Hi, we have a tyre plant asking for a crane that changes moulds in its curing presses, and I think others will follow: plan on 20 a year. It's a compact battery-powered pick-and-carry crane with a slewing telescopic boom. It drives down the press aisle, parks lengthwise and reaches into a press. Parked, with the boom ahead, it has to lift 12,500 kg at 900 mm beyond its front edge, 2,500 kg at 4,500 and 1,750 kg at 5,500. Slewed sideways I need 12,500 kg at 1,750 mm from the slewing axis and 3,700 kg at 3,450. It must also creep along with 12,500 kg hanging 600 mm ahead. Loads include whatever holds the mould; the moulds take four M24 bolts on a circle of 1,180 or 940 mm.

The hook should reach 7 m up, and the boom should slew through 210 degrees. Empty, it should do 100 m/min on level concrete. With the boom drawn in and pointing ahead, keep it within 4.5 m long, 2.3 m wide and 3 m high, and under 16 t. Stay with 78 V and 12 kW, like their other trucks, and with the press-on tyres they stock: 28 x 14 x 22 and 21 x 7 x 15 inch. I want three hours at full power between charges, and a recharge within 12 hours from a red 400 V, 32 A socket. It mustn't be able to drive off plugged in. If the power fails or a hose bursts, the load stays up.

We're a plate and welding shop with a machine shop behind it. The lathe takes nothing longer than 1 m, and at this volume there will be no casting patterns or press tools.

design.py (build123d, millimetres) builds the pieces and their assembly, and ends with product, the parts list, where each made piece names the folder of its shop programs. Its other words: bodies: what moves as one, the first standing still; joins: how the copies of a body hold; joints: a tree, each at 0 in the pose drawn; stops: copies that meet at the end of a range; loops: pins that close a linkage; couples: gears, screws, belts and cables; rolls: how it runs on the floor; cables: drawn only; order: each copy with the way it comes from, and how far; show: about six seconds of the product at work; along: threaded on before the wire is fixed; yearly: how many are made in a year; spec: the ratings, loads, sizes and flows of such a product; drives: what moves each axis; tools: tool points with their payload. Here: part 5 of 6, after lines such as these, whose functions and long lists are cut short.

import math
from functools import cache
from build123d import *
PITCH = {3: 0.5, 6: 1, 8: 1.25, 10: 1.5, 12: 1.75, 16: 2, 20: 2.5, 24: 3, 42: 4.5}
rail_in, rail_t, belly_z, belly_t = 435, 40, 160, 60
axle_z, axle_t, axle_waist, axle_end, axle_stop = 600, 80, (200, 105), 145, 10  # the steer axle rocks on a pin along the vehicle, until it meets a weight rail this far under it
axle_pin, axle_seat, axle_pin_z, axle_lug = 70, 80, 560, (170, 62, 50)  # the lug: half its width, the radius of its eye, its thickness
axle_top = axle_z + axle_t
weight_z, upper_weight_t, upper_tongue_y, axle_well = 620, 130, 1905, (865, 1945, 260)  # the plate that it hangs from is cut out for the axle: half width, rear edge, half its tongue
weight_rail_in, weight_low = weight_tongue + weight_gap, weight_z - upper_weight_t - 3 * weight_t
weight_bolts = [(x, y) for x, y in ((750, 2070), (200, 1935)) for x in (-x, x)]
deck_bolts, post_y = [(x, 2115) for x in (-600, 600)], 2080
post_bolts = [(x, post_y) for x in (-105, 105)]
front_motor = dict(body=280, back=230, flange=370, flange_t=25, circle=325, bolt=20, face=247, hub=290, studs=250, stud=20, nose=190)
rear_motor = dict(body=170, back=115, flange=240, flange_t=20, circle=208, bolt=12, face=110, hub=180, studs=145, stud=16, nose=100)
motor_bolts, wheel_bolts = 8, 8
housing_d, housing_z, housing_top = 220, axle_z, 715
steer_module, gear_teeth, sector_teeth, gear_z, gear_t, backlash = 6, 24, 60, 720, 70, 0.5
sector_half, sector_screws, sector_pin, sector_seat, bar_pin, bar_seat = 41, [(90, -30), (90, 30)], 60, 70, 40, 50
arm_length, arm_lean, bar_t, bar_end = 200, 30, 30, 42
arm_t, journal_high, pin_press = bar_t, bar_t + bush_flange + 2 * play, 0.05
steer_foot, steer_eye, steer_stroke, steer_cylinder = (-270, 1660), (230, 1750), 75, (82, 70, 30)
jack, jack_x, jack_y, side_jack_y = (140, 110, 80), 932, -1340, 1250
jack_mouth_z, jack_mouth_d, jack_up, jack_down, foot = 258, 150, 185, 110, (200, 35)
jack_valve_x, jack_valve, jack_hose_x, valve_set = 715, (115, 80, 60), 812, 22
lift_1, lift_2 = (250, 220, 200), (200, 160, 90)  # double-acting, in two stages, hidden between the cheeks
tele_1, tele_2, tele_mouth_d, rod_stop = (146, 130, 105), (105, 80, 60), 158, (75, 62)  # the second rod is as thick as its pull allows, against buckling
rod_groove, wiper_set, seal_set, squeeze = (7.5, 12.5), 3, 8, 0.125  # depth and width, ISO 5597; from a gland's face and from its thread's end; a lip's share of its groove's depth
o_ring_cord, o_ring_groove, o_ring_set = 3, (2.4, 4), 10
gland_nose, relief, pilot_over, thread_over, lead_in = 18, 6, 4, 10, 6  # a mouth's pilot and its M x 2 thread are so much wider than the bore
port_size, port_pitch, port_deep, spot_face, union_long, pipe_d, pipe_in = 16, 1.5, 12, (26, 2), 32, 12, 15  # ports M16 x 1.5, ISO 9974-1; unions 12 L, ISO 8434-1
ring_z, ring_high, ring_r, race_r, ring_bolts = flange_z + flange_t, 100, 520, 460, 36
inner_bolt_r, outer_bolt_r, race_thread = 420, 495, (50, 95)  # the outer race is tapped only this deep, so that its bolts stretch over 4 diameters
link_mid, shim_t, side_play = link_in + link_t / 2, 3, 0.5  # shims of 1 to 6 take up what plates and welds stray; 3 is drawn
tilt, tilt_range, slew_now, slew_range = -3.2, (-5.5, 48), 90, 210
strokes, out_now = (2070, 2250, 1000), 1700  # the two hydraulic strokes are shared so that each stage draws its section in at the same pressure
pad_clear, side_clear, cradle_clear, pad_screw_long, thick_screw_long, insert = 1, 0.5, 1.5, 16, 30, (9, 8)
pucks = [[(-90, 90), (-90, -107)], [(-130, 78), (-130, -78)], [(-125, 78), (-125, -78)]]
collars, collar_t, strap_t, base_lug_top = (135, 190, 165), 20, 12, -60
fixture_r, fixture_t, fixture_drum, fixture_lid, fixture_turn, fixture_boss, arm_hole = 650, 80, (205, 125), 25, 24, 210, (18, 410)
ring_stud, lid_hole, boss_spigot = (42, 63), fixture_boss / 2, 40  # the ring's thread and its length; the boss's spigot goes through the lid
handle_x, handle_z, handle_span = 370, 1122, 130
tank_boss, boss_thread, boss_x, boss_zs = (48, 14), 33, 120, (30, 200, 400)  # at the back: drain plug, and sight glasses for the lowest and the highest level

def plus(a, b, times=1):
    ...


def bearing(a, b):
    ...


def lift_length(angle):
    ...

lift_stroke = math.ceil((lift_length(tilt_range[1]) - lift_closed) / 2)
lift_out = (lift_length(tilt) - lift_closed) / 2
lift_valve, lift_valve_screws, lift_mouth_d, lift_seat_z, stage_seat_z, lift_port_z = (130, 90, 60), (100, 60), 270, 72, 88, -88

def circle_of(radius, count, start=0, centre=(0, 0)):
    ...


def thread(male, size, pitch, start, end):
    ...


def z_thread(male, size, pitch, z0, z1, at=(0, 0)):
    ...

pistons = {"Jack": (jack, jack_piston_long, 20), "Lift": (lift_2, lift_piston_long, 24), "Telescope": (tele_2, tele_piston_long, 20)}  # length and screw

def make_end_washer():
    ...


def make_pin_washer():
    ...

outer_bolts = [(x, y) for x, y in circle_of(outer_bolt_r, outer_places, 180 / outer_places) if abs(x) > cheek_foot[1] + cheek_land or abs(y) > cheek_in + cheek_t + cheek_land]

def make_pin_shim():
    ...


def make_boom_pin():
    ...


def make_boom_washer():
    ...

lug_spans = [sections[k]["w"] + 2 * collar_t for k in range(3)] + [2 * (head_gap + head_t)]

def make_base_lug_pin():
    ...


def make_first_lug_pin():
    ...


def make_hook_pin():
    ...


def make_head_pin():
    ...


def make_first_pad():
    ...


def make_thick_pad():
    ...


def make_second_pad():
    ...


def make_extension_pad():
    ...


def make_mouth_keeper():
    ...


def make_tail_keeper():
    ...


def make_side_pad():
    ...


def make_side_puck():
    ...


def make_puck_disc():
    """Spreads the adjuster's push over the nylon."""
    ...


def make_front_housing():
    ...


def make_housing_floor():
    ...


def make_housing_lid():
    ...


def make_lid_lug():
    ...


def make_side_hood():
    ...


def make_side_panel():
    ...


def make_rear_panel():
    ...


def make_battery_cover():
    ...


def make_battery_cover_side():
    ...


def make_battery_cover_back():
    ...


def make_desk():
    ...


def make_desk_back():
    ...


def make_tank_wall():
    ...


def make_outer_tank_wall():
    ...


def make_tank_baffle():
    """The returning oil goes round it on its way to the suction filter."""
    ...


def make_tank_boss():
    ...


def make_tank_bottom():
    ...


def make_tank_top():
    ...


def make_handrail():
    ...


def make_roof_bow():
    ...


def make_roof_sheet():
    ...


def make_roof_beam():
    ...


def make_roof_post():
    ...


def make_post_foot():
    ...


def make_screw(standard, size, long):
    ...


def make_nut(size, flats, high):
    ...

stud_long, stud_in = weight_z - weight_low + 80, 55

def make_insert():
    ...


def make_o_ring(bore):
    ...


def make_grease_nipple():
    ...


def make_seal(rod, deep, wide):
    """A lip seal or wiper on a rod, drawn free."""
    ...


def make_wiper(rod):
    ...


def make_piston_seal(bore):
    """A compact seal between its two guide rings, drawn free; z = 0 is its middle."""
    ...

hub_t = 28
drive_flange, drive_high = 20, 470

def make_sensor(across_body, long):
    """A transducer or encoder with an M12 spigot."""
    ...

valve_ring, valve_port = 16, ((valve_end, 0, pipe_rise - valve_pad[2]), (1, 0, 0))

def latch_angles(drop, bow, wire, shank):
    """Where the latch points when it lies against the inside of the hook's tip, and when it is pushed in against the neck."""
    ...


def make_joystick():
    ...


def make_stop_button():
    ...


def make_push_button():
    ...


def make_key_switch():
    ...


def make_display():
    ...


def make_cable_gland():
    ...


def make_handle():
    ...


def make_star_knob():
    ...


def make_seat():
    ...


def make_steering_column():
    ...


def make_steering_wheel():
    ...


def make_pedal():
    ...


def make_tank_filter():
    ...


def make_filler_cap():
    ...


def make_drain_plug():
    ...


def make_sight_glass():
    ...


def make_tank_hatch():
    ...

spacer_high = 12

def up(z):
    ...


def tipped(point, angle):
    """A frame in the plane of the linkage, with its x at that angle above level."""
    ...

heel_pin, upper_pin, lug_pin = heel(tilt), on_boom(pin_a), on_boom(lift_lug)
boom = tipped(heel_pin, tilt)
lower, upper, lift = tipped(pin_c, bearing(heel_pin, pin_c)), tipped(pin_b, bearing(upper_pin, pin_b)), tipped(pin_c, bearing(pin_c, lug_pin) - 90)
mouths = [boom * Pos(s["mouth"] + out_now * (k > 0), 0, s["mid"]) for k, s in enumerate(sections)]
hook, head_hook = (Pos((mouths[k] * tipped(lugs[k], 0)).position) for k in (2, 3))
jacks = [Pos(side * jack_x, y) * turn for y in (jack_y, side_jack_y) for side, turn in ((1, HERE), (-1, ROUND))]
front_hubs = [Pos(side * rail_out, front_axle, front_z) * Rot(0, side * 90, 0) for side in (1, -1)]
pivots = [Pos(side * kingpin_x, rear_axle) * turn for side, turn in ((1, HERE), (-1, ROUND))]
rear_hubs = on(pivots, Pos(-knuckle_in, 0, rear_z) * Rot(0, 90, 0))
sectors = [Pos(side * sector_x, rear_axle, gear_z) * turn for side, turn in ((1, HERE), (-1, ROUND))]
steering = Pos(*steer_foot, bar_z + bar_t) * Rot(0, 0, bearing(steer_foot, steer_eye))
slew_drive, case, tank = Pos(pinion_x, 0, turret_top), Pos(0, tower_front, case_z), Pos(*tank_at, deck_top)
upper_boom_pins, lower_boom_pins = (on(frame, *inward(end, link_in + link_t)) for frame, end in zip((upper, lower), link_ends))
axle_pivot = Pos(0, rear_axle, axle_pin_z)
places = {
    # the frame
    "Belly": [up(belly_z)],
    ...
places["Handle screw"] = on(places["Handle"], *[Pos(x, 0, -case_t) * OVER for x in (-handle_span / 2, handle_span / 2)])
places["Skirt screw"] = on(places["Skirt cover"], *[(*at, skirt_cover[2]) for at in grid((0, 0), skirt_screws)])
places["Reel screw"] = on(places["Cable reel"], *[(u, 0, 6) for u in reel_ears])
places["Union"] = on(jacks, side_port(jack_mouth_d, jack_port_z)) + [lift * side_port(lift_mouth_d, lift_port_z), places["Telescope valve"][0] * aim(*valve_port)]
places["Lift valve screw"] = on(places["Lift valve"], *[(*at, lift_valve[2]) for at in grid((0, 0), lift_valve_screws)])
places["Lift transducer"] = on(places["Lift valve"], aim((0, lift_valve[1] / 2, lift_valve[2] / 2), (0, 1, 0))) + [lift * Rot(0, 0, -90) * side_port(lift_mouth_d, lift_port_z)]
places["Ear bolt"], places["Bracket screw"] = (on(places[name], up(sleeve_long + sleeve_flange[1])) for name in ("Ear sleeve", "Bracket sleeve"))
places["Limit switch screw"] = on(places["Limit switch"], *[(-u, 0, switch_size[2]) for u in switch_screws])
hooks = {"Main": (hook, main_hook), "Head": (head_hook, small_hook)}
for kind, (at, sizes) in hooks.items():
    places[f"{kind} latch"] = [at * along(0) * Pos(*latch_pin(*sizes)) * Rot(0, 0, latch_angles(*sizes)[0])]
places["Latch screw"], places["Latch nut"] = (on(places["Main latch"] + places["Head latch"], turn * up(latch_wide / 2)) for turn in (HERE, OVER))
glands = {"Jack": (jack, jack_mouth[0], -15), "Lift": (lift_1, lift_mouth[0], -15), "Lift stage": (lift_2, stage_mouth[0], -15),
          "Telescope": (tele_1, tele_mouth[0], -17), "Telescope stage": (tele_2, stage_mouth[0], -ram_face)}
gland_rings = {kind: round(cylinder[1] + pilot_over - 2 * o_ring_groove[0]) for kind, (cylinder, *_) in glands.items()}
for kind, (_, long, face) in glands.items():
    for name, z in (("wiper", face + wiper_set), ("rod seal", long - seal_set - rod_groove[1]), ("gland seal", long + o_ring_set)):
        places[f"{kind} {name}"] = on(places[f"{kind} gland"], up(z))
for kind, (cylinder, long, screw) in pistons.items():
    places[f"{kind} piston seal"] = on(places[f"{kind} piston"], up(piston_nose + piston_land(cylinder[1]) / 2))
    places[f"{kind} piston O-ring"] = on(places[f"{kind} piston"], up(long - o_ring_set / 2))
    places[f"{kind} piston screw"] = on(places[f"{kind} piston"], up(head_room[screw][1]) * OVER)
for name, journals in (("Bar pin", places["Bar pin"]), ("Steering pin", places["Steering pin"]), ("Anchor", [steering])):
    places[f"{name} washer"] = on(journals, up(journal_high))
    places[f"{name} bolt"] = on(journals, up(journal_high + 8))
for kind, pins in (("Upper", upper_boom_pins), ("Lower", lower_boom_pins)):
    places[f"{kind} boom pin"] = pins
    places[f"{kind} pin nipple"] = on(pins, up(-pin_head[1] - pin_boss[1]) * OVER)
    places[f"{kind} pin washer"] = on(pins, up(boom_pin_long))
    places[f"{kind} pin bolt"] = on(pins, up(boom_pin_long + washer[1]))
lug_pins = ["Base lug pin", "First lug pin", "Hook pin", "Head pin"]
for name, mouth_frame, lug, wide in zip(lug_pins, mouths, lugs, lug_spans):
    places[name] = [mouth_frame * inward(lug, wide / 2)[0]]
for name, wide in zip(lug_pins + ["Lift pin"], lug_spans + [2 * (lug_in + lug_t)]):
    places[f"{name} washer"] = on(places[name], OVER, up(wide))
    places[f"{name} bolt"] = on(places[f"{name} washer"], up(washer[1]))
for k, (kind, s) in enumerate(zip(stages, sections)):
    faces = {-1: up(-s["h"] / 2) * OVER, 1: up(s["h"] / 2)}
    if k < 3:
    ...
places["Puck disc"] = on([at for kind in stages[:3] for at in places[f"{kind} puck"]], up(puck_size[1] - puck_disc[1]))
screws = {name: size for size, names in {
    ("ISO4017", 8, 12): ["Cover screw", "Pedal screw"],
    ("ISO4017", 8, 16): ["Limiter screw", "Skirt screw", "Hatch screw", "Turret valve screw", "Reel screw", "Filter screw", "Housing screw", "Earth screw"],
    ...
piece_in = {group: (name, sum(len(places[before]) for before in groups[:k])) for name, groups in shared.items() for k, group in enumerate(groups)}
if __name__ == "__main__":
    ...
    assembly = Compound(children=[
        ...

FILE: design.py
        *[at * make_joystick() for at in places["Joystick"]],  # Joystick
        *[at * make_display() for at in places["Display"]],  # Display
        *[at * make_key_switch() for at in places["Key switch"]],  # Key switch
        *[at * make_key_switch() for at in places["Hook selector"]],  # Key switch
        *[at * make_stop_button() for at in places["Desk stop button"]],  # Desk stop button
        *[at * make_stop_button() for at in places["Front stop button"]],  # Front stop button
        *[at * make_push_button() for at in places["Lamp button"]],  # Lamp button
        *[at * make_cable_gland() for at in places["Cable gland"]],  # Cable gland
        *[at * make_nut(22, 27, 6) for at in places["Desk nut"]],  # Desk nut
        *[at * make_nut(22, 27, 6) for at in places["Housing nut"]],  # Housing nut
        *[at * make_front_housing() for at in places["Front housing"]],  # Front housing
        *[at * make_housing_floor() for at in places["Housing floor"]],  # Housing floor
        *[at * make_lid_lug() for at in places["Lid lug"]],  # Lid lug
        *[at * make_screw(*screws["Housing screw"]) for at in places["Housing screw"]],  # Housing screw
        *[at * make_handle() for at in places["Handle"]],  # Handle
        *[at * make_housing_lid() for at in places["Housing lid"]],  # Housing lid
        *[at * make_star_knob() for at in places["Lid knob"]],  # Lid knob
        *[at * make_side_hood() for at in places["Side hood"]],  # Side hood
        *[at * make_side_panel() for at in places["Side panel"]],  # Side panel
        *[at * make_rear_panel() for at in places["Rear panel"]],  # Rear panel
        *[at * make_star_knob() for at in places["Hood knob"]],  # Hood knob
        *[at * make_battery_cover() for at in places["Battery cover"]],  # Battery cover
        *[at * make_battery_cover_back() for at in places["Battery cover back"]],  # Battery cover back
        *[at * make_battery_cover_side() for at in places["Battery cover side"]],  # Battery cover side
        *[at * make_desk() for at in places["Desk"]],  # Desk
        *[at * make_desk_back() for at in places["Desk back"]],  # Desk back
        *[at * make_screw(*screws["Cover screw"]) for at in places["Cover screw"]],  # Cover screw
        *[at * make_tank_bottom() for at in places["Tank bottom"]],  # Tank bottom
        *[at * make_tank_wall() for at in places["Tank wall"]],  # Tank wall
        *[at * make_outer_tank_wall() for at in places["Outer tank wall"]],  # Outer tank wall
        *[at * make_tank_baffle() for at in places["Tank baffle"]],  # Tank baffle
        *[at * make_tank_boss() for at in places["Tank boss"]],  # Tank boss
        *[at * make_drain_plug() for at in places["Drain plug"]],  # Drain plug
        *[at * make_sight_glass() for at in places["Sight glass"]],  # Sight glass
        *[at * make_tank_hatch() for at in places["Tank hatch"]],  # Tank hatch
        *[at * make_screw(*screws["Hatch screw"]) for at in places["Hatch screw"]],  # Hatch screw
        *[at * make_tank_top() for at in places["Tank top"]],  # Tank top
        *[at * make_handrail() for at in places["Handrail"]],  # Handrail
        *[at * make_screw(*screws["Tank screw"]) for at in places["Tank screw"]],  # Tank screw
        *[at * make_tank_filter() for at in places["Tank filter"]],  # Tank filter
        *[at * make_screw(*screws["Filter screw"]) for at in places["Filter screw"]],  # Filter screw
        *[at * make_filler_cap() for at in places["Filler cap"]],  # Filler cap
        *[at * make_seat() for at in places["Seat"]],  # Seat
        *[at * make_steering_column() for at in places["Steering column"]],  # Steering column
        *[at * make_steering_wheel() for at in places["Steering wheel"]],  # Steering wheel
        *[at * make_screw(*screws["Seat bolt"]) for at in places["Seat bolt"]],  # Seat bolt
        *[at * make_pedal() for at in places["Pedal"]],  # Pedal
        *[at * make_screw(*screws["Pedal screw"]) for at in places["Pedal screw"]],  # Pedal screw
        *[at * make_post_foot() for at in places["Post foot"]],  # Post foot
        *[at * make_screw(*screws["Post bolt"]) for at in places["Post bolt"]],  # Post bolt
        *[at * make_roof_post() for at in places["Roof post"]],  # Roof post
        *[at * make_roof_beam() for at in places["Roof beam"]],  # Roof beam
        *[at * make_roof_bow() for at in places["Roof bow"]],  # Roof bow
        *[at * make_roof_sheet() for at in places["Roof sheet"]],  # Roof sheet
        *[at * make_screw(*screws["Handle screw"]) for at in places["Handle screw"]],  # Handle screw
        *[at * make_screw(*screws["Reel screw"]) for at in places["Reel screw"]],  # Reel screw
        *[at * make_screw(*screws["Lift valve screw"]) for at in places["Lift valve screw"]],  # Lift valve screw
        *[at * make_sensor(22, 60) for at in places["Lift transducer"]],  # Lift transducer
        *[at * make_wiper(jack[2]) for at in places["Jack wiper"]],  # Jack wiper
        *[at * make_o_ring(gland_rings["Jack"]) for at in places["Jack gland seal"]],  # Jack gland seal
        *[at * make_seal(jack[2], *rod_groove) for at in places["Jack rod seal"]],  # Jack rod seal
        *[at * make_wiper(lift_1[2]) for at in places["Lift wiper"]],  # Lift wiper
        *[at * make_o_ring(gland_rings["Lift"]) for at in places["Lift gland seal"]],  # Lift gland seal
        *[at * make_seal(lift_1[2], *rod_groove) for at in places["Lift rod seal"]],  # Lift rod seal
        *[at * make_wiper(lift_2[2]) for at in places["Lift stage wiper"]],  # Lift stage wiper
        *[at * make_o_ring(gland_rings["Lift stage"]) for at in places["Lift stage gland seal"]],  # Lift stage gland seal
        *[at * make_seal(lift_2[2], *rod_groove) for at in places["Lift stage rod seal"]],  # Lift stage rod seal
        *[at * make_wiper(tele_1[2]) for at in places["Telescope wiper"]],  # Telescope wiper
        *[at * make_o_ring(gland_rings["Telescope"]) for at in places["Telescope gland seal"]],  # Telescope gland seal
        *[at * make_seal(tele_1[2], *rod_groove) for at in places["Telescope rod seal"]],  # Telescope rod seal
        *[at * make_wiper(tele_2[2]) for at in places["Telescope stage wiper"]],  # Telescope stage wiper
        *[at * make_o_ring(gland_rings["Telescope stage"]) for at in places["Telescope stage gland seal"]],  # Telescope stage gland seal
        *[at * make_seal(tele_2[2], *rod_groove) for at in places["Telescope stage rod seal"]],  # Telescope stage rod seal
        *[at * make_piston_seal(jack[1]) for at in places["Jack piston seal"]],  # Jack piston seal
        *[at * make_o_ring(jack[2]) for at in places["Jack piston O-ring"]],  # Jack piston O-ring
        *[at * make_screw(*screws["Jack piston screw"]) for at in places["Jack piston screw"]],  # Jack piston screw
        *[at * make_piston_seal(lift_2[1]) for at in places["Lift piston seal"]],  # Lift piston seal
        *[at * make_o_ring(lift_2[2]) for at in places["Lift piston O-ring"]],  # Lift piston O-ring
        *[at * make_screw(*screws["Lift piston screw"]) for at in places["Lift piston screw"]],  # Lift piston screw
        *[at * make_piston_seal(tele_2[1]) for at in places["Telescope piston seal"]],  # Telescope piston seal
        *[at * make_o_ring(tele_2[2]) for at in places["Telescope piston O-ring"]],  # Telescope piston O-ring
        *[at * make_screw(*screws["Telescope piston screw"]) for at in places["Telescope piston screw"]],  # Telescope piston screw
        *[at * make_end_washer() for at in places["Bar pin washer"]],  # Bar pin washer
        *[at * make_screw(*screws["Bar pin bolt"]) for at in places["Bar pin bolt"]],  # Journal bolt
        *[at * make_end_washer() for at in places["Steering pin washer"]],  # Steering pin washer
        *[at * make_screw(*screws["Steering pin bolt"]) for at in places["Steering pin bolt"]],  # Journal bolt
        *[at * make_end_washer() for at in places["Anchor washer"]],  # Anchor washer
        *[at * make_screw(*screws["Anchor bolt"]) for at in places["Anchor bolt"]],  # Journal bolt
        *[at * make_boom_pin() for at in places["Upper boom pin"]],  # Upper boom pin
        *[at * make_pin_shim() for at in places["Pin shim"]],  # Pin shim
        *[at * make_grease_nipple() for at in places["Upper pin nipple"]],  # Upper pin nipple
        *[at * make_boom_washer() for at in places["Upper pin washer"]],  # Upper pin washer
        *[at * make_screw(*screws["Upper pin bolt"]) for at in places["Upper pin bolt"]],  # Pin bolt
        *[at * make_boom_pin() for at in places["Lower boom pin"]],  # Lower boom pin
        *[at * make_grease_nipple() for at in places["Lower pin nipple"]],  # Lower pin nipple
        *[at * make_boom_washer() for at in places["Lower pin washer"]],  # Lower pin washer
        *[at * make_screw(*screws["Lower pin bolt"]) for at in places["Lower pin bolt"]],  # Pin bolt
        *[at * make_base_lug_pin() for at in places["Base lug pin"]],  # Base lug pin
        *[at * make_first_lug_pin() for at in places["First lug pin"]],  # First lug pin
        *[at * make_hook_pin() for at in places["Hook pin"]],  # Hook pin
        *[at * make_head_pin() for at in places["Head pin"]],  # Head pin
        *[at * make_pin_washer() for at in places["Base lug pin washer"]],  # Base lug pin washer
        *[at * make_screw(*screws["Base lug pin bolt"]) for at in places["Base lug pin bolt"]],  # Base lug pin bolt
        *[at * make_pin_washer() for at in places["First lug pin washer"]],  # First lug pin washer
        *[at * make_screw(*screws["First lug pin bolt"]) for at in places["First lug pin bolt"]],  # Pin bolt
        *[at * make_pin_washer() for at in places["Hook pin washer"]],  # Hook pin washer
        *[at * make_screw(*screws["Hook pin bolt"]) for at in places["Hook pin bolt"]],  # Pin bolt
        *[at * make_pin_washer() for at in places["Head pin washer"]],  # Head pin washer
        *[at * make_screw(*screws["Head pin bolt"]) for at in places["Head pin bolt"]],  # Pin bolt
        *[at * make_pin_washer() for at in places["Lift pin washer"]],  # Lift pin washer
        *[at * make_screw(*screws["Lift pin bolt"]) for at in places["Lift pin bolt"]],  # Pin bolt
        *[at * make_first_pad() for at in places["Base mouth pad"]],  # Base mouth pad
        *[at * make_insert() for at in places["Base insert"]],  # Insert
        *[at * make_screw(*screws["Base mouth screw"]) for at in places["Base mouth screw"]],  # Base mouth screw
        *[at * make_mouth_keeper() for at in places["Base mouth keeper"]],  # Mouth keeper
        *[at * make_screw(*screws["Base keeper screw"]) for at in places["Base keeper screw"]],  # Base keeper screw
        *[at * make_side_puck() for at in places["Base puck"]],  # Puck
        *[at * make_puck_disc() for at in places["Puck disc"]],  # Puck disc
        *[at * make_screw(*screws["Base adjuster"]) for at in places["Base adjuster"]],  # Base adjuster
        *[at * make_nut(20, 30, 10) for at in places["Base lock nut"]],  # Lock nut
        *[at * make_thick_pad() for at in places["Thick mouth pad"]],  # Thick mouth pad
        *[at * make_second_pad() for at in places["First mouth pad"]],  # First mouth pad
        *[at * make_insert() for at in places["First insert"]],  # Insert
        *[at * make_screw(*screws["First mouth screw"]) for at in places["First mouth screw"]],  # Mouth screw
        *[at * make_mouth_keeper() for at in places["First mouth keeper"]],  # Mouth keeper
        *[at * make_screw(*screws["First keeper screw"]) for at in places["First keeper screw"]],  # Keeper screw
        *[at * make_side_puck() for at in places["First puck"]],  # Puck
        *[at * make_screw(*screws["First adjuster"]) for at in places["First adjuster"]],  # Adjuster
        *[at * make_nut(20, 30, 10) for at in places["First lock nut"]],  # Lock nut
        *[at * make_first_pad() for at in places["First tail pad"]],  # First tail pad
        *[at * make_screw(*screws["First tail screw"]) for at in places["First tail screw"]],  # Wear pad screw
        *[at * make_tail_keeper() for at in places["First tail keeper"]],  # Tail keeper
        *[at * make_side_pad() for at in places["First side pad"]],  # Side pad
        *[at * make_screw(*screws["First side screw"]) for at in places["First side screw"]],  # Wear pad screw
        *[at * make_thick_pad() for at in places["Thick tail pad"]],  # Thick tail pad
        *[at * make_screw(*screws["Thick pad screw"]) for at in places["Thick pad screw"]],  # Thick pad screw
        *[at * make_extension_pad() for at in places["Second mouth pad"]],  # Second mouth pad
        *[at * make_insert() for at in places["Second insert"]],  # Insert
        *[at * make_screw(*screws["Second mouth screw"]) for at in places["Second mouth screw"]],  # Mouth screw
        *[at * make_mouth_keeper() for at in places["Second mouth keeper"]],  # Mouth keeper
        *[at * make_screw(*screws["Second keeper screw"]) for at in places["Second keeper screw"]],  # Keeper screw
        *[at * make_side_puck() for at in places["Second puck"]],  # Puck
        *[at * make_screw(*screws["Second adjuster"]) for at in places["Second adjuster"]],  # Adjuster
        *[at * make_nut(20, 30, 10) for at in places["Second lock nut"]],  # Lock nut
        *[at * make_second_pad() for at in places["Second tail pad"]],  # Second tail pad
        *[at * make_screw(*screws["Second tail screw"]) for at in places["Second tail screw"]],  # Wear pad screw
        *[at * make_tail_keeper() for at in places["Second tail keeper"]],  # Tail keeper
        *[at * make_side_pad() for at in places["Second side pad"]],  # Side pad
        *[at * make_screw(*screws["Second side screw"]) for at in places["Second side screw"]],  # Wear pad screw
        *[at * make_extension_pad() for at in places["Extension tail pad"]],  # Extension tail pad
        *[at * make_screw(*screws["Extension tail screw"]) for at in places["Extension tail screw"]],  # Wear pad screw
        *[at * make_tail_keeper() for at in places["Extension tail keeper"]],  # Tail keeper
        *[at * make_side_pad() for at in places["Extension side pad"]],  # Side pad
        *[at * make_screw(*screws["Extension side screw"]) for at in places["Extension side screw"]],  # Wear pad screw
    ])


# ================================================================ the product: pieces
WHITE, BLUE, NAVY, YELLOW, RED, BLACK = (f"{colour} paint" for colour in ("#e9e7df", "#1a56a8", "#16295c", "#e9b112", "#a3221d", "#1b1b1d"))
S355, S235, SHEET, ALLOY, IRON, NBR = "structural steel S355", "mild steel S235", "steel DC01", "alloy steel 42CrMo4", "ductile iron", "rubber NBR"


def made(material, finish, *names, folder=None, **words):
    return {name: {"folder": folder or name.lower().replace(" ", "_"), "material": material, "finish": finish, **words} for name in names}


def bought(what, finish, *names, material="steel", **words):
    return {name: {"bought": what, "finish": finish, "material": material, **words} for name in names}


def ending(*ends):
    return [name for name in places if name.endswith(ends)]

def gland_thread(kind):
    (_, bore, _), long, _ = glands[kind]
    return [z_thread(True, bore + thread_over, 2, relief, long - relief)]


def mouth_thread(kind):
    (_, bore, _), long, _ = glands[kind]
    return [z_thread(False, bore + thread_over, 2, 0, long - relief)]


def stud(size, long):
    return [z_thread(True, size, PITCH.get(size, 1.5), 0, -long)]


def port(size):
    return [thread(False, 12, PITCH[12], (0, size[1] / 2, size[2] / 2), (0, size[1] / 2 - 14, size[2] / 2))]


def hub_threads(face, studs, stud, **_):
    return [z_thread(False, stud, PITCH[stud], face, face - hub_t, at) for at in circle_of(studs / 2, wheel_bolts)]


FRONT_MOTOR, REAR_MOTOR = (f"two-speed radial-piston wheel motor {size} cm3 with spring brake" for size in (1000, 470))
PAINTED_OVER = ("Cap screw", "Outer ring bolt", "Base lug pin bolt", "Base adjuster")
FRONT_TYRE, REAR_TYRE = "press-on cushion tyre 28 x 14 x 22", "press-on cushion tyre 21 x 7 x 15"
RING, SLEW = "four-point slewing ring 1040 x 744, 76 inside teeth m10", "orbital motor 100 cm3 with braked planetary gearbox 20:1 and pinion"
STEER, COLUMN = "double-acting steering cylinder 70/30 x 150 with maintenance-free eyes", "hydrostatic steering unit 100 cm3 with column and wheel"
MAIN_HOOK, HEAD_HOOK = (f"forged swivel hook {tonnes} t with cross head" for tonnes in (12.5, 3.2))
pieces = {
    **made(S355, WHITE, "Belly", "Front tie", "Rail", "Tower front", "Tower rear", "Tower top", "Bulkhead", "Weight rail", "Axle hanger", "Axle plate", "Axle lug", "Axle pin plate", "Drum", "Ring seat", "Drum lug", "Beam back", "Beam bottom", "Beam top", "Beam face",
           "Right box wall", "Left box wall", "Right box cap", "Left box cap", "Ramp", "Right mudguard", "Left mudguard", "Guard skirt", "Deck rib", "Right side deck", "Left side deck", "Hood post",
           "Outrigger plate", "Outrigger web", "Outrigger knee", "Step plate", "Footwell", "Rear skirt", "Kingpin housing", "Steering anchor", "Rear deck", "Jack barrel", "Jack cap",
           "Front disc", "Front rim", "Rear disc", "Rear rim", "Knuckle leg", "Knuckle top", "Kingpin", "Steering arm", "Steering bar",
           "Turret base", "Cheek", "Turret rib", "Rear turret skirt", "Front turret skirt", "Rear turret lid", "Front turret lid", "Upper link", "Lower link", "Link tube",
           "Lift yoke", "Yoke eye", "Lift barrel", "Lift base", "Base boom bottom", "Base boom top", "Tail cover", "Inner tail plate", "Outer tail plate", "Tail boss", "Lift saddle", "Lift lug",
           "Tail tube", "Tail doubler", "Tail band", "Saddle side", "Fork plate", "Base strap", "Tail fork", "Barrel lug"),
    **made(S355, WHITE, "Weight plate", threads=[z_thread(False, 20, PITCH[20], 0, axle_top - weight_z, at) for at in weight_bolts + deck_bolts + post_bolts]),
    **made(S355, WHITE, "Base lug", threads=[z_thread(False, 20, PITCH[20], 0, collar_t, pucks[0][1])]),
    **made(S355, WHITE, "Adjuster boss", threads=[z_thread(False, 20, PITCH[20], 0, collar_t)]),
    **made(S355, WHITE, "Upper pin stop", "Lower pin stop", folder="pin_stop"),
    **made(S235, WHITE, "Hose guard", "Counterweight", "Upper weight", "Top weight", "Post foot", "Roof post", "Roof beam", "Roof bow", "Roof sheet"),
    **made(S355, WHITE, "Jack mouth", threads=mouth_thread("Jack")),
    **made(IRON, WHITE, "Jack gland", threads=gland_thread("Jack")),
    **made(S355, WHITE, "Lift mouth", threads=mouth_thread("Lift")),
    **made(IRON, WHITE, "Lift gland", threads=gland_thread("Lift")),
    **made(IRON, "cast iron", "Jack piston", "Lift piston"),
    **made(S355, "steel", "Lift stage piston", "Telescope stage piston", "Telescope piston", "Telescope liner", "Stage stop", "Rod stop", "Lift stage liner", "Lift stage stop", "Lift eye", "Bearing spacer"),
    **made(S355, "chrome", "Jack rod", "Lift stage", "Lift rod", "Telescope stage", "Telescope rod"),
    **made(S355, "chrome", "Lift stage mouth", threads=mouth_thread("Lift stage")),
    **made(S355, "chrome", "Telescope stage mouth", threads=mouth_thread("Telescope stage")),
    **made(IRON, "cast iron", "Lift stage gland", threads=gland_thread("Lift stage")),
    **made(S355, BLUE, "Telescope mouth", threads=mouth_thread("Telescope")),
    **made(IRON, BLUE, "Telescope gland", threads=gland_thread("Telescope")),
    **made(IRON, BLUE, "Telescope stage gland", threads=gland_thread("Telescope stage")),
    **made("structural steel S500MC", BLUE, "First section bottom", "First section top"),
    **made(S355, BLUE, "Jack foot", "First collar", "First strap", "Stage bracket", "Stage gusset", "Second section bottom", "Second section top", "Second collar", "Second strap", "Nose fork",
           "Extension bottom", "Extension top", "Extension end", "Head plate", "Telescope barrel", "Telescope base", "Barrel ear", "Valve pad", "Pipe clip"),
    **made(S355, BLUE, "Barrel eye", "Rod eye", folder="flat_eye"),
    **made(S235, BLUE, "Return pipe", "Tank bottom", "Tank wall", "Outer tank wall", "Tank baffle", "Tank top", "Handrail"),
    **made(S235, BLUE, "Tank boss", threads=[z_thread(False, boss_thread, 1.5, tank_boss[1], 0)]),
    **made(SHEET, BLUE, "Front housing", "Housing floor", "Housing lid", "Side hood", "Side panel", "Rear panel", "Battery cover", "Battery cover back", "Battery cover side"),
    **made(SHEET, WHITE, "Skirt cover"),
    **made(S235, BLUE, "Lid lug"),
    **made(SHEET, BLACK, "Desk", "Desk back"),
    **made(S235, "#4a474e paint", "Guard pad", "Ramp pad"),
    **made(S355, YELLOW, "Fixture boss", threads=[z_thread(False, ring_stud[0], PITCH[ring_stud[0]], fixture_lid, -boss_spigot)]),
    **made(S355, YELLOW, "Fixture lid", "Fixture drum", "Fixture cross"),
    **made(ALLOY, WHITE, "Upper turret pin", "Lower turret pin"),
    **made(ALLOY, WHITE, "Upper boom pin", "Lower boom pin", folder="boom_pin"),
    **made(ALLOY, "zinc steel", "Sector pivot", "Lift pin", "Clevis pin", "Nose pin", *lug_pins),
    **made(ALLOY, "chrome", "Axle pin"),
    **made(ALLOY, "zinc steel", "Ear sleeve", "Bracket sleeve", folder="float_sleeve"),
    **made(ALLOY, "zinc steel", "Bar pin", "Steering pin", folder="steering_pin"),
    **made(ALLOY, "steel", "Steering gear", "Steering sector"),
    **made(S355, "zinc steel", "Bar pin washer", "Steering pin washer", "Anchor washer", "Clevis washer", folder="end_washer"),
    **made(S355, WHITE, "Kingpin washer", "Sector washer", "Lift pin washer", "Base lug pin washer", folder="pin_washer"),
    **made(S355, WHITE, "Upper pin washer", "Lower pin washer", folder="boom_washer"),
    **made(S355, BLUE, "First lug pin washer", "Hook pin washer", "Head pin washer", folder="pin_washer"),
    **made(S355, WHITE, "Upper link eye", "Lower link eye", folder="link_eye"),
    **made(S355, "zinc steel", "Turret ball washer"),
    **made(S355, "zinc steel", *ending("mouth keeper"), folder="mouth_keeper"),
    **made(S355, BLUE, *ending("tail keeper"), folder="tail_keeper"),
    **made("phosphor bronze", "bronze", "Outer boom bush", "Inner boom bush", folder="boom_bush"),
    **made("phosphor bronze", "bronze", "Eye bush"),
    **made(S355, "zinc steel", "Axle shim", "Pin shim", "Puck disc"),
    **made(S355, "zinc steel", "Link shim", "Yoke shim", folder="link_shim"),
    **made("PA6", "black plastic", "Base mouth pad", "First tail pad", folder="first_pad"),
    **made("PA6", "black plastic", "Thick mouth pad", "Thick tail pad", folder="thick_pad"),
    **made("PA6", "black plastic", "First mouth pad", "Second tail pad", folder="second_pad"),
    **made("PA6", "black plastic", "Second mouth pad", "Extension tail pad", folder="extension_pad"),
    **made("PA6", "black plastic", *ending("side pad"), folder="side_pad"),
    **made("PA6", "black plastic", *ending("puck"), folder="side_puck"),
    **made("FR4", "green plastic", "Stop board"),
    # from M12 the screws are grade 10.9, and all are set with threadlocker; their names say neither
    **{name: {"bought": f"{standard} M{size}x{long}", **({"finish": WHITE} if name in PAINTED_OVER else {})} for name, (standard, size, long) in screws.items()},
    "Weight stud": {"bought": f"ROD M20x{stud_long}"},
    "Weight nut": {"bought": "ISO7040 M20"},
    **{name: {"bought": "ISO4035 M20"} for name in ending("lock nut")},
    **{name: {"bought": f"INSERT M8x{insert[1]}"} for name in ending("insert")},
    **{f"{kind} piston O-ring": {"bought": f"ORING {cylinder[2]}x{o_ring_cord}", "material": NBR} for kind, (cylinder, *_) in pistons.items()},
    **{f"{kind} gland seal": {"bought": f"ORING {bore}x{o_ring_cord}", "material": NBR} for kind, bore in gland_rings.items()},
    "Telescope valve O-ring": {"bought": f"ORING {valve_ring}x{o_ring_cord}", "material": NBR},
    # the O-rings are 90 Shore. A piston seal's guide rings are split and of acetal; they are drawn in one with its rubber
    **{name: {"bought": what, "finish": "black rubber", "material": NBR} for name, what in {
        **{f"{kind} wiper": f"wiper NBR {cylinder[2]}, ISO 6195 A" for kind, (cylinder, *_) in glands.items()},
        **{f"{kind} rod seal": f"rod seal NBR {cylinder[2]}, ISO 5597" for kind, (cylinder, *_) in glands.items()},
        **{f"{kind} seal": f"compact piston seal NBR {cylinder[1]} with guide rings, ISO 6547"
           for kind, cylinder in (("Jack piston", jack), ("Lift stage", lift_1), ("Lift piston", lift_2), ("Telescope stage", tele_1), ("Telescope piston", tele_2))},
        "Lamp grommet": "grommet 18 x 30 for a 6 mm cable"}.items()},
    **bought("straight cutting-ring union 12 L, M16 x 1.5 with seal", "zinc steel", "Union", grams=70, threads=[z_thread(True, port_size, port_pitch, 0, -port_deep)]),
    **bought("banjo cutting-ring union 12 L, M16 x 1.5 with seal", "zinc steel", "Jack banjo", grams=150, threads=[z_thread(True, port_size, port_pitch, 0, -port_deep)]),
    **bought("grease nipple DIN 71412 A M12", "zinc steel", *ending("nipple"), threads=stud(12, 6)),
    **bought("ball lock pin 24 x 244", "zinc steel", "Lock pin"),
    **bought("parallel key DIN 6885 A 20 x 12 x 80", "steel", "Key"),
    **bought("taper roller bearing 32022 X with Nilos ring", "steel", *ending("cone"), grams=2050),  # packed with grease; the ring is not drawn
    **bought("taper roller bearing 32022 X with Nilos ring", "steel", *ending("cup"), grams=1000),
    **bought(f"flanged bronze bush with graphite plugs {sector_pin} x {sector_seat} x {arm_t + gear_t}", "bronze", "Sector bush", material="phosphor bronze"),  # these need no grease
    **bought(f"flanged bronze bush with graphite plugs {bar_pin} x {bar_seat} x {bar_t}", "bronze", "Bar bush", material="phosphor bronze"),
    **bought(f"flanged bronze bush with graphite plugs {axle_pin} x {axle_seat} x {axle_lug[2]}", "bronze", "Axle bush", material="phosphor bronze"),
    **bought("spherical plain bearing GE 90 ES", "steel", "Upper link bearing", "Lower link bearing", "Yoke bearing", grams=1350),
    **bought("spherical plain bearing GE 90 ES", "steel", "Turret ball", grams=1350),
    **bought(FRONT_TYRE, "black rubber", "Front tyre", material="rubber", grams=50000),
    **bought(FRONT_TYRE, BLACK, "Front tyre band", grams=48000),
    **bought(REAR_TYRE, "black rubber", "Rear tyre", material="rubber", grams=18000),
    **bought(REAR_TYRE, BLACK, "Rear tyre band", grams=16000),
    **bought(FRONT_MOTOR, BLACK, "Front motor case", grams=92000),
    **bought(FRONT_MOTOR, BLACK, "Front motor shaft", grams=43000, threads=hub_threads(**front_motor)),
    **bought(REAR_MOTOR, BLACK, "Rear motor case", grams=25000),
    **bought(REAR_MOTOR, BLACK, "Rear motor shaft", grams=11000, threads=hub_threads(**rear_motor)),
    **bought(STEER, BLACK, "Steering barrel", grams=7500),
    **bought(STEER, "chrome", "Steering rod", grams=3300),
    **bought(RING, WHITE, "Inner race", grams=135000),
    **bought(RING, WHITE, "Outer race", grams=135000, threads=[z_thread(False, 20, PITCH[20], *[ring_high + 10 - deep for deep in race_thread], at) for at in outer_bolts]),
    **bought(SLEW, NAVY, "Slew drive", grams=68000, threads=[z_thread(False, 12, PITCH[12], drive_high, drive_high - 14)]),
    **bought(SLEW, "steel", "Slew pinion", grams=18000),
    **bought("multiturn slew encoder 24 V, CAN", NAVY, "Slew encoder", grams=300, threads=stud(12, 10)),
    **bought("pressure transducer 400 bar, 24 V, 4-20 mA", "stainless steel", "Jack transducer", grams=120, threads=stud(12, 10)),
    **bought("pressure transducer 250 bar, 0.1 %, proof 500 bar, 24 V, 4-20 mA", "stainless steel", "Lift transducer", grams=120, threads=stud(12, 10)),
    **bought("inductive safety switch 24 V, two outputs, range 8", "black plastic", "Limit switch", material="plastic", grams=90),
    **bought("anchor post M8 for a reel's cable", "zinc steel", "Wire anchor", threads=stud(8, 14)),
    **bought("jack valve block: 24 V solenoid valve and pilot-operated check valves", WHITE, "Jack valve", grams=3500, threads=port(jack_valve)),
    **bought("flanged counterbalance valve 350 bar with O-ring", "zinc steel", "Lift valve", grams=4800, threads=port(lift_valve)),
    **bought("double counterbalance valve 350 bar", BLUE, "Telescope valve", grams=2600, threads=[thread(False, port_size, port_pitch, valve_port[0], plus(*valve_port, -port_deep - 1))]),
    **bought("proportional valve bank, 3 sections, 24 V CAN, with relief valves", NAVY, "Turret valves", grams=14000),
    **bought("proportional valve bank, 8 sections, 24 V CAN, with relief and dump valves", BLACK, "Valve bank", grams=55000),
    **bought("twin hose clamp 16 mm", BLUE, "Link clamp", "Tail clamp", grams=150),
    **bought("cable reel with length and angle sensor and four slip rings, 24 V, 4-20 mA", BLACK, "Cable reel", grams=4500),
    **bought(MAIN_HOOK, RED, "Main cross head", grams=11000),
    **bought(MAIN_HOOK, RED, "Main hook", grams=18500),
    **bought(HEAD_HOOK, RED, "Head cross head", grams=3800),
    **bought(HEAD_HOOK, RED, "Head hook", grams=3000),
    **bought("safety latch with torsion spring, for a 12.5 t hook", "zinc steel", "Main latch"),
    **bought("safety latch with torsion spring, for a 3.2 t hook", "zinc steel", "Head latch"),
    "Latch nut": {"bought": "ISO7040 M6"},
    **bought("swivel load ring M42, 12.5 t", RED, "Load ring", grams=6200, threads=stud(*ring_stud)),
    **bought("traction battery 78 V 725 Ah, front crate: 19 lead-acid cells 5 PzS, with fuse and DIN plug", BLACK, "Battery", grams=930000),
    **bought("traction battery 78 V 725 Ah, rear crate: 20 lead-acid cells 5 PzS", BLACK, "Rear battery", grams=970000),
    **bought("pump motor 78 V DC 12 kW with tandem gear pump 16 + 20 cm3 and unloading valve", BLACK, "Pump motor", grams=95000),
    **bought("charger 380-440 V to 78 V 80 A, with drive-away interlock contact", "aluminium", "Charger", material="aluminium", grams=16000),
    **bought("DC motor controller 80 V 400 A", "aluminium", "Motor controller", material="aluminium", grams=5000),
    **bought("main contactor 80 V 250 A with hand isolator, coil 24 V 0.6 A", "black plastic", "Main contactor", material="plastic", grams=700),
    **bought("fuse block 80 V with fuses of 250 A, 100 A and 10 A", "black plastic", "Fuse block", material="plastic", grams=300),
    **bought("DC converter 80 V to 24 V 400 W", "aluminium", "Converter", material="aluminium", grams=700),
    **bought("load limiter and motion controller 24 V, CAN", "aluminium", "Load limiter", material="aluminium", grams=1800),
    **bought("two-axis joystick 24 V, CAN", "black plastic", "Joystick", material="plastic", grams=300, threads=stud(22, 15)),
    **bought("load display 24 V, CAN", "black plastic", "Display", material="plastic", grams=500, threads=stud(22, 15)),
    **bought("key switch 24 V 6 A", "black plastic", "Key switch", "Hook selector", material="plastic", grams=80, threads=stud(22, 15)),  # the second tells the limiter which hook is in use
    **bought("emergency stop button, 2 NC, 24 V 6 A", "red plastic", "Desk stop button", "Front stop button", material="plastic", grams=80, threads=stud(22, 15)),
    **bought("latching push button 24 V 6 A", "white plastic", "Lamp button", material="plastic", grams=50, threads=stud(22, 15)),
    **bought("cable gland M22", "black plastic", "Cable gland", material="plastic", grams=20, threads=stud(22, 15)),
    **bought("ring terminal M8, 6 mm2", "tin", "Earth lug", material="copper"),
    **bought("cable clamp for eight cables", "black plastic", "Cable clamp", material="plastic", grams=80),
    **bought("lock nut M22 x 1.5", "zinc steel", "Desk nut", "Housing nut", threads=[z_thread(False, 22, 1.5, 0, 6)]),
    **bought("work lamp 24 V 70 W with guard", BLACK, "Work lamp", grams=900, threads=stud(10, 20)),
    **bought("plug IEC 60309 400 V 32 A", "red plastic", "Charging plug", material="plastic", grams=300),
    **bought("bridge handle 130", "black plastic", "Handle", material="plastic", grams=70, threads=[z_thread(False, 6, 1, 0, 14, (x, 0)) for x in (-handle_span / 2, handle_span / 2)]),
    **bought("star knob 40 with stud M10 x 15", "black plastic", "Lid knob", "Hood knob", material="plastic", grams=40, threads=stud(10, 15)),
    **bought("driver's seat with switch", "black plastic", "Seat", material="plastic", grams=12000),
    **bought(COLUMN, BLACK, "Steering column", grams=7500),
    **bought(COLUMN, "black plastic", "Steering wheel", material="plastic", grams=1500),
    **bought("floor pedal with Hall sensor, 24 V", "black plastic", "Pedal", material="plastic", grams=700),
    **bought("tank-top oil filter 100 l/min", BLACK, "Tank filter", material="aluminium", grams=1500),
    **bought("filler and breather cap M33 x 1.5", "black plastic", "Filler cap", material="plastic", grams=90, threads=stud(boss_thread, 12)),
    **bought("magnetic drain plug DIN 908 M33 x 1.5 with seal", "zinc steel", "Drain plug", threads=stud(boss_thread, 12)),
    **bought("oil sight glass M33 x 1.5 with seal", "aluminium", "Sight glass", material="aluminium", grams=40, threads=stud(boss_thread, 12)),
    **bought("tank cleaning cover 250 with gasket", BLUE, "Tank hatch"),
    **bought("hexagon spacer M3 x 12, male and female", "brass", "Spacer", material="brass", threads=stud(3, 6) + [z_thread(False, 3, 0.5, spacer_high, spacer_high - 7)]),
}
pieces = {piece_in.get(name, (name,))[0]: words for name, words in pieces.items()}


# ================================================================ bodies and joins
def placed(name, part=(0, 1)):
    """The copies of a group, each with its place; part: the k-th of n equal shares, such as one jack of four. A name with its number is that one of the group."""
    (k, n), (group, _, number) = part, name.rpartition("-")
    group, chosen = (name, range(k * len(places[name]) // n, (k + 1) * len(places[name]) // n)) if name in places else (group, [int(number) - 1])
    piece, before = piece_in.get(group, (group, 0))
    return {f"{piece}-{before + i + 1}": places[group][i] for i in chosen}


def copies(*names, part=(0, 1)):
    return [copy for name in names for copy in placed(name, part)]


def starting(*starts):
    return [name for name in places if name.startswith(starts)]


def joined(kind, *pairs):
    """Joins for pairs of pieces; where one has more copies than the other, they are shared out in order."""
    joins = []
    for pair in pairs:
        many, few = sorted((copies(*(side if isinstance(side, tuple) else (side,))) for side in pair), key=len, reverse=True)
        joins += [[copy, few[k * len(few) // len(many)], kind] for k, copy in enumerate(many)]
    return joins


SIDES = ("right", "left")
JACKS = [f"{side} {row} jack" for row in ("front", "side") for side in SIDES]
bodies = {
    "chassis": copies("Belly"),
    **{name: copies("Jack piston", "Jack rod", "Jack foot", "Foot screw", "Jack piston screw", "Jack piston seal", "Jack piston O-ring", part=(k, 4)) for k, name in enumerate(JACKS)},
    **{f"{side} {axle.lower()} wheel": copies(*[f"{axle} {name}" for name in ("motor shaft", "disc", "rim", "tyre band", "tyre", "wheel bolt")], part=(k, 2)) for axle in ("Front", "Rear") for k, side in enumerate(SIDES)},
    "rear axle": copies("Axle plate", "Axle lug", "Axle bush", "Kingpin housing", *ending("cup"), "Steering anchor", "Anchor washer", "Anchor bolt", "Sector pivot", "Sector washer", "Sector bolt"),
    **{f"{side} knuckle": copies("Knuckle leg", "Knuckle top", "Kingpin", *ending("cone"), "Bearing spacer", "Key", "Steering gear", "Kingpin washer", "Kingpin bolt", "Rear motor case", "Rear motor screw", part=(k, 2)) for k, side in enumerate(SIDES)},
    **{f"{side} sector": copies("Steering sector", "Steering arm", "Sector screw", "Sector bush", *starting("Bar pin"), part=(k, 2)) for k, side in enumerate(SIDES)},
    "steering bar": copies("Steering bar", "Bar bush", *starting("Steering pin")),
    "steering barrel": copies("Steering barrel"),
    "steering rod": copies("Steering rod"),
    "steering wheel": copies("Steering wheel"),
    "turret": copies("Outer race", "Outer ring bolt", "Cheek", "Slew drive", "Drive screw", "Slew encoder", "Link shim", "Yoke shim", *starting("Turret", "Cap "), *ending("turret skirt", "turret lid", "turret pin")),
    "pinion": copies("Slew pinion"),
    "lower links": copies(*starting("Lower link", "Lower pin", "Link clamp"), "Link tube", "Lower boom pin", "Pin shim-3", "Pin shim-4"),
    **{f"{side} upper link": copies(*starting("Upper link", "Upper pin"), "Upper boom pin", f"Pin shim-{k + 1}", part=(k, 2)) for k, side in enumerate(("near", "far"))},
    "lift barrel": copies("Lift yoke", "Yoke eye", "Yoke bearing", "Lift barrel", "Lift base", "Lift mouth", "Lift gland", "Lift wiper", "Lift rod seal", "Lift gland seal", "Union-5", "Yoke nipple", "Lift transducer", *starting("Lift valve")),
    "lift stage": copies(*starting("Lift stage")),
    "lift ram": copies(*starting("Lift piston"), "Lift rod", "Lift eye", "Eye bush", "Eye nipple"),
    "boom": copies(*starting("Base ", "Tail ", "Barrel ", "Telescope valve", "Telescope gland"), *ending("tail plate", "boom bush"), "Lift saddle", "Saddle side", "Fork plate", "Lift lug", "Lift pin", "Lift pin washer", "Lift pin bolt", "Adjuster boss",
                   "Thick mouth pad", "Cable reel", "Reel screw", "Telescope barrel", "Telescope base", "Telescope mouth", "Telescope rod seal", "Telescope wiper", "Ear sleeve", "Ear bolt", "Valve pad", "Return pipe", "Pipe clip", "Union-6", "Clevis pin", "Clevis washer-1", "Clevis bolt-1")
            + copies("Puck disc", part=(0, 3)),
    "first section": copies(*starting("First ", "Telescope stage", "Stage "), "Thick tail pad", "Thick pad screw", "Telescope liner", "Bracket sleeve", "Bracket screw") + copies("Puck disc", part=(1, 3)),
    "second section": copies(*starting("Second ", "Telescope piston", "Hook pin", "Rod ", "Limit switch"), "Wire anchor", "Nose fork", "Telescope rod", "Nose pin", "Clevis washer-2", "Clevis bolt-2") + copies("Puck disc", part=(2, 3)),
    "extension": copies(*starting("Extension ", "Head p")),
    "lock pin": copies("Lock pin"),
    "main cross head": copies("Main cross head"),
    "main hook": copies("Main hook", "Load ring", *starting("Fixture")),
    "head cross head": copies("Head cross head"),
    "head hook": copies("Head hook"),
    **{f"{kind.lower()} latch": copies(f"{kind} latch-1", "Latch screw", "Latch nut", part=(k, 2)) for k, kind in enumerate(hooks)},
}

BOX_WALLS, MUDGUARDS, SIDE_DECKS = ((f"Right {name}", f"Left {name}") for name in ("box wall", "mudguard", "side deck"))
TANK_WALLS = ("Tank wall", "Outer tank wall")
joins = joined(
    "weld",  # MAG fillet welds, and bevel welds at the ends of the cylinders' tubes; the sheet covers are TIG welded
    *[("Rail", name) for name in ("Belly", "Front tie", "Outrigger knee", "Tower front", "Tower rear", "Tower top", "Bulkhead", "Beam back", "Ramp", MUDGUARDS, "Deck rib", SIDE_DECKS, "Outrigger plate", "Outrigger web", "Step plate", "Hose guard")],
    ("Tower front", "Belly"), ("Tower rear", "Belly"), ("Bulkhead", "Belly"), ("Tower front", "Tower top"), ("Tower rear", "Tower top"), ("Drum", "Tower top"), ("Ring seat", "Drum"), ("Drum lug", "Ring seat"),
    ("Beam bottom", "Beam back"), ("Beam top", "Beam back"), ("Beam face", "Beam bottom"), ("Beam face", "Beam top"), (BOX_WALLS, "Beam top"), (BOX_WALLS, ("Right box cap", "Left box cap")),
    ("Outrigger knee", ("Outrigger plate-1", "Outrigger plate-3")), ("Guard skirt", MUDGUARDS), ("Deck rib", SIDE_DECKS), ("Hood post", SIDE_DECKS), ("Footwell", ("Rail-2", "Step plate-2", "Outrigger plate-4")),
    ("Weight rail", "Bulkhead"), ("Weight rail", "Axle hanger"), ("Weight rail", "Weight plate"), ("Axle hanger", "Weight plate"), ("Rear skirt", "Weight plate"), ("Axle lug", "Axle plate"), ("Kingpin housing", "Axle plate"), ("Steering anchor", "Axle plate"),
    ("Outrigger web", "Outrigger plate"), ("Outrigger web", tuple(f"Outrigger plate-{k}" for k in (2, 1, 4, 3))), ("Jack barrel", "Jack mouth"), ("Jack barrel", "Jack cap"),
    ("Front disc", "Front rim"), ("Rear disc", "Rear rim"), ("Knuckle leg", "Knuckle top"), ("Kingpin", "Knuckle top"),
    ("Cheek", "Turret base"), ("Rear turret skirt", "Turret base"), ("Front turret skirt", "Turret base"), ("Rear turret lid", "Rear turret skirt"), ("Front turret lid", "Front turret skirt"),
    ("Turret rib", "Turret base"), ("Turret rib", "Rear turret lid"), *[("Cheek", name) for name in ("Turret rib", "Rear turret lid", "Front turret skirt")],
    ("Link tube", "Lower link"), ("Upper link eye", "Upper link"), ("Lower link eye", "Lower link"), ("Upper pin stop", "Upper link"), ("Lower pin stop", "Lower link"),
    ("Lift barrel", "Lift mouth"), ("Lift mouth", "Lift yoke"), ("Yoke eye", "Lift yoke"), ("Lift barrel", "Lift base"), *[("Lift stage piston", name) for name in ("Lift stage liner", "Lift stage", "Lift stage stop")], ("Lift stage", "Lift stage mouth"), ("Lift rod", "Lift eye"),
    ("Base boom bottom", "Base boom top"), ("Tail cover", "Base boom top"), ("Tail cover", "Base boom bottom"), ("Inner tail plate", "Base boom bottom"), ("Tail boss", "Inner tail plate"), ("Tail boss", "Outer tail plate"),
    ("Lift saddle", "Base boom bottom"), ("Lift lug", "Lift saddle"), ("Base lug", "Base boom bottom"), ("Adjuster boss", "Base boom top"), ("Base strap", "Base boom bottom"),
    ("Tail tube", "Inner tail plate"), ("Tail doubler", "Outer tail plate"), ("Tail band", "Base boom top"), ("Saddle side", "Lift saddle"), ("Saddle side", "Base boom bottom"), ("Fork plate", ("Base boom bottom", "Base boom top")), ("Tail fork", "Fork plate"), ("Barrel lug", "Base boom top"),
    *[pair for kind in ("First", "Second") for halves in [(f"{kind} section bottom", f"{kind} section top")] for pair in (halves, (f"{kind} strap", halves), (f"{kind} tail keeper", halves), (f"{kind} collar", halves[0]), (f"{kind} collar", halves[1]))],
    ("Stage bracket", "First collar-1"), ("Stage gusset", "First collar-1"), ("Stage gusset", "Stage bracket"), ("Nose fork", "Second collar-1"), ("Extension bottom", "Extension top"), ("Extension end", ("Extension bottom", "Extension top")), ("Head plate", "Extension end"),
    ("Extension tail keeper", ("Extension bottom", "Extension top")),
    *[("Telescope barrel", name) for name in ("Telescope base", "Telescope mouth", "Barrel ear", "Valve pad", "Pipe clip", "Return pipe")], ("Barrel eye", "Telescope base"),
    *[("Telescope stage piston", name) for name in ("Telescope liner", "Telescope stage", "Stage stop")], ("Telescope stage mouth", "Telescope stage"), ("Rod stop", "Telescope piston"), ("Rod eye", "Telescope rod"),
    ("Fixture boss", "Fixture lid"), ("Fixture drum", "Fixture lid"), ("Fixture drum", "Fixture cross"), ("Housing floor", "Front housing"), (tuple(copies("Lid lug")[:4]), "Front housing"), ("Side panel", "Side hood"), ("Rear panel", "Side hood"),
    ("Battery cover side", "Battery cover back"), (("Lid lug-5", "Lid lug-6"), "Battery cover side"), ("Desk", "Desk back"), TANK_WALLS, (TANK_WALLS, "Tank bottom"), (TANK_WALLS, "Tank top"), ("Handrail", "Tank top"),
    ("Tank baffle", ("Tank bottom", "Tank wall")), ("Tank boss-4", "Tank top"), (("Tank boss-1", "Tank boss-2", "Tank boss-3"), "Outer tank wall"),
    ("Roof post", "Post foot"), ("Roof post", "Roof beam"), ("Roof bow-1", "Roof bow-2"), ("Roof bow", "Roof beam"), ("Roof sheet", "Roof beam"), ("Roof sheet", "Roof bow"),
) + joined(
    "press", ("Front tyre band", "Front rim"), ("Rear tyre band", "Rear rim"),  # a tyre's band is some 0.5 tight on its rim
    ("Sector pivot", "Axle plate"), ("Bar pin", "Steering arm"), ("Steering pin", "Steering bar"), ("Sector bush", "Steering sector"), ("Bar bush", "Steering bar"), ("Lamp grommet", "Tower top"),
    *[(f"{kind} piston O-ring", f"{kind} piston") for kind in pistons], *[(f"{kind} gland seal", f"{kind} gland") for kind in glands],  # squeezed by a fifth in their grooves
    ("Base insert", ("Base mouth pad", "Thick mouth pad")), ("First insert", "First mouth pad"), ("Second insert", "Second mouth pad"),  # the inserts are melted in
    *[(name, "Kingpin") for name in ending("cone")], *[(name, "Kingpin housing") for name in ending("cup")],
    ("Upper link bearing", "Upper link eye"), ("Lower link bearing", "Lower link eye"), ("Axle bush", "Axle lug"), ("Yoke bearing", "Yoke eye"), ("Eye bush", "Lift eye"), ("Outer boom bush", "Tail boss"), ("Inner boom bush", "Tail boss"),
) + joined(
    "glue", ("Front tyre", "Front tyre band"), ("Rear tyre", "Rear tyre band"),  # the rubber comes vulcanised to its steel band
) + joined("linked", ("Load ring", "Main hook")) + joined("rests", ("Charging plug", "Right mudguard"))


# ================================================================ joints
def spot(frame, *point):
    return [round(v, 3) + 0.0 for v in (frame * Pos(*point or (0, 0, 0))).position]


def way_in(frame, way):
    return [round(v, 6) + 0.0 for v in ((frame * Pos(*way)).position - frame.position).normalized()]


X, Y, Z, BACK, FORE, DOWN = (1, 0, 0), (0, 1, 0), (0, 0, 1), (-1, 0, 0), (0, -1, 0), (0, 0, -1)


def joint(name, kind, carrier, moves, frame, axis, limits=None, **words):
    return {"name": name, "type": kind, "on": carrier, "moves": moves, "at": spot(frame), "axis": way_in(frame, axis), **({"range": [round(v, 3) for v in limits]} if limits else {}), **words}


def lifted(angle):
    """Both stages of the lift cylinder and the hooks, when the boom stands at that angle."""
    out = round((lift_length(angle) - lift_length(tilt)) / 2, 1)
    return {"lift": out, "lift second stage": out, "main hook": round(tilt - angle, 1), "head hook": round(tilt - angle, 1)}


lift_range, jack_range = (-lift_out, lift_stroke - lift_out), (-jack_down, jack_up)
stop_edge = (weight_rail_in + rail_t, axle_z - axle_stop - axle_pin_z)
axle_swing = math.degrees(math.asin((axle_z - axle_pin_z) / math.hypot(*stop_edge))) - bearing((0, 0), stop_edge)  # 18 up or down at each wheel
joints = [
    *[joint(name, "slide", "chassis", name, at, Z, jack_range) for name, at in zip(JACKS, jacks)],
    *[joint(f"{side} front wheel", "hinge", "chassis", f"{side} front wheel", Pos(at.position), X) for side, at in zip(SIDES, front_hubs)],
    joint("rear axle", "hinge", "chassis", "rear axle", axle_pivot, Y, (-axle_swing, axle_swing), holds_by="load"),
    joint("steering cylinder", "hinge", "rear axle", "steering barrel", steering, Z),
    joint("steer", "slide", "steering barrel", "steering rod", steering, X, (-steer_stroke, steer_stroke)),
    *[joint(f"{side} sector", "hinge", "rear axle", f"{side} sector", at, Z) for side, at in zip(SIDES, sectors)],
    joint("steering bar", "hinge", "right sector", "steering bar", places["Bar pin"][0], Z),
    *[joint(f"{side} kingpin", "hinge", "rear axle", f"{side} knuckle", at * up(housing_z), Z) for side, at in zip(SIDES, pivots)],
    *[joint(f"{side} rear wheel", "hinge", f"{side} knuckle", f"{side} rear wheel", Pos(at.position), X) for side, at in zip(SIDES, rear_hubs)],
    joint("steering wheel", "hinge", "chassis", "steering wheel", places["Steering wheel"][0], Z, holds_by="hand"),
    joint("slew", "hinge", "chassis", "turret", up(ring_z), Z, (-slew_now - slew_range / 2, slew_range / 2 - slew_now)),
    joint("pinion", "hinge", "turret", "pinion", slew_drive, Z),
    joint("lower links", "hinge", "turret", "lower links", lower, FORE),

    *[joint(f"{side} upper link", "hinge", "turret", f"{side} upper link", upper * Pos(0, y * link_mid), FORE) for side, y in (("near", -1), ("far", 1))],
    joint("boom heel", "hinge", "lower links", "boom", boom, FORE),
    joint("lift trunnion", "hinge", "turret", "lift barrel", lift, FORE),
    joint("lift", "slide", "lift barrel", "lift stage", lift, Z, lift_range),
    joint("lift second stage", "slide", "lift stage", "lift ram", lift, Z, lift_range),
    joint("telescope", "slide", "boom", "first section", mouths[0], X, (-out_now, strokes[0] - out_now)),
    joint("telescope second stage", "slide", "first section", "second section", mouths[1], X, (0, strokes[1])),
    joint("lock pin", "slide", "second section", "lock pin", places["Lock pin"][0], DOWN, (0, lug_spans[2] + 20), loose=True),  # its two balls keep it in until its button is pressed
    joint("extension", "slide", "second section", "extension", mouths[2], X, (0, strokes[2]), after={"lock pin": lug_spans[2] + 20}, holds_by=["Lock pin-1", "Extension bottom-1"]),
    *[joint(*words, slack=True) for name, carrier, at in (("main", "second section", hook), ("head", "extension", head_hook))
      for words in ((f"{name} hook", "hinge", carrier, f"{name} cross head", at, FORE), (f"{name} swivel", "hinge", f"{name} cross head", f"{name} hook", at, Z))],
    *[joint(name, "hinge", f"{kind.lower()} hook", name, places[f"{kind} latch"][0], DOWN, (0, round(shut - pushed, 1)), holds_by="hand")
      for kind, (_, sizes) in hooks.items() for name, (shut, pushed) in [(f"{kind.lower()} latch", latch_angles(*sizes))]],
]
loops = [
    {"between": ["steering bar", "left sector"], "at": spot(places["Bar pin"][1]), "axis": list(Z)},
    {"between": ["steering rod", "steering bar"], "at": spot(places["Steering pin"][0]), "axis": list(Z)},
    *[{"between": [f"{side} upper link", "boom"], "at": spot(at), "axis": list(Y)} for side, at in zip(("near", "far"), upper_boom_pins)],
    {"between": ["lift ram", "boom"], "at": spot(tipped(lug_pin, 0)), "axis": list(Y)},
]
ends = {**{name: [(f"Jack piston-{k + 1}", f"Jack {end}-{k + 1}") for end in ("gland", "cap")] for k, name in enumerate(JACKS)},
        "steer": [("Steering rod-1", "Steering barrel-1")] * 2,
        "rear axle": [("Axle plate-1", "Weight rail-2"), ("Axle plate-1", "Weight rail-1")],
        "lift": [("Lift stage piston-1", "Lift base-1"), ("Lift stage stop-1", "Lift gland-1")],
        "lift second stage": [("Lift piston-1", "Lift stage piston-1"), ("Lift piston-1", "Lift stage gland-1")],
        "telescope": [("Telescope stage piston-1", "Telescope base-1"), ("Stage stop-1", "Telescope gland-1")],
        "telescope second stage": [("Telescope piston-1", "Telescope stage piston-1"), ("Rod stop-1", "Telescope stage gland-1")],
        **{f"{kind.lower()} latch": [(f"{kind} latch-1", f"{kind} hook-1")] * 2 for kind in hooks},
        "extension": [("Extension end-1", "Second section top-1"), ("Extension tail keeper-4", "Second mouth keeper-2")]}


def drive(name, fixed, moving, rated, peak, speed, brake=True):
    return {"joint": name, "by": [fixed, moving], "rated": rated, "peak": peak, "speed": speed, "brake": brake}


# Rated at 200 bar, peak at the relief valves' 250. The cylinders' speeds are what one pump gives at 200 bar, 30 l/min; under 80 bar both give 83. Their holding valves are their brakes.
# The ratings are the push. The telescope's stages pull 92 and 44 kN (115 and 55 at the relief), and their pads drag 86 and 41 under the chart's loads. The lift is driven down with 100 bar at most.
# The steering's rating holds both ways: it pulls with 200 bar, 210 at the relief, and the side that pushes is relieved at 170.
# The wheels reach 100 m/min unladen, on half their displacement and the 83 l/min of both pumps, and their torque only on the whole; one rating stands for both gears
drives = [
    *[drive(name, f"Jack barrel-{k + 1}", f"Jack rod-{k + 1}", 190000, 237000, 50) for k, name in enumerate(JACKS)],
    *[drive(f"{side} {axle.lower()} wheel", f"{axle} motor case-{k + 1}", f"{axle} motor shaft-{k + 1}", *rating) for axle, rating in (("Front", (2930, 3660, 270)), ("Rear", (1400, 1750, 360))) for k, side in enumerate(SIDES)],
    drive("steer", "Steering barrel-1", "Steering rod-1", 63000, 66000, 40, brake=False),
    drive("slew", "Slew drive-1", "Slew pinion-1", 22000, 27000, 5),
    drive("lift", "Lift barrel-1", "Lift stage-1", 760000, 950000, 13),
    drive("lift second stage", "Lift stage liner-1", "Lift rod-1", 402000, 503000, 25),
    drive("telescope", "Telescope barrel-1", "Telescope stage-1", 265000, 332000, 38),
    drive("telescope second stage", "Telescope liner-1", "Telescope rod-1", 100000, 125000, 100),
]


# ================================================================ order of assembly
def put(names, way=Z, travel=300, part=(0, 1), frame=None):
    """Steps that bring copies in, each from that way in its own place (or in frame); those that come from one side share a step."""
    steps = []
    for name in names.split(", "):
        by_way = {}
        for copy, at in placed(name, part).items():
            by_way.setdefault(tuple(way_in(frame or at, way)), []).append(copy)
        steps += [{"put": group, "from": list(side), "travel": travel} for side, group in by_way.items()]
    return steps
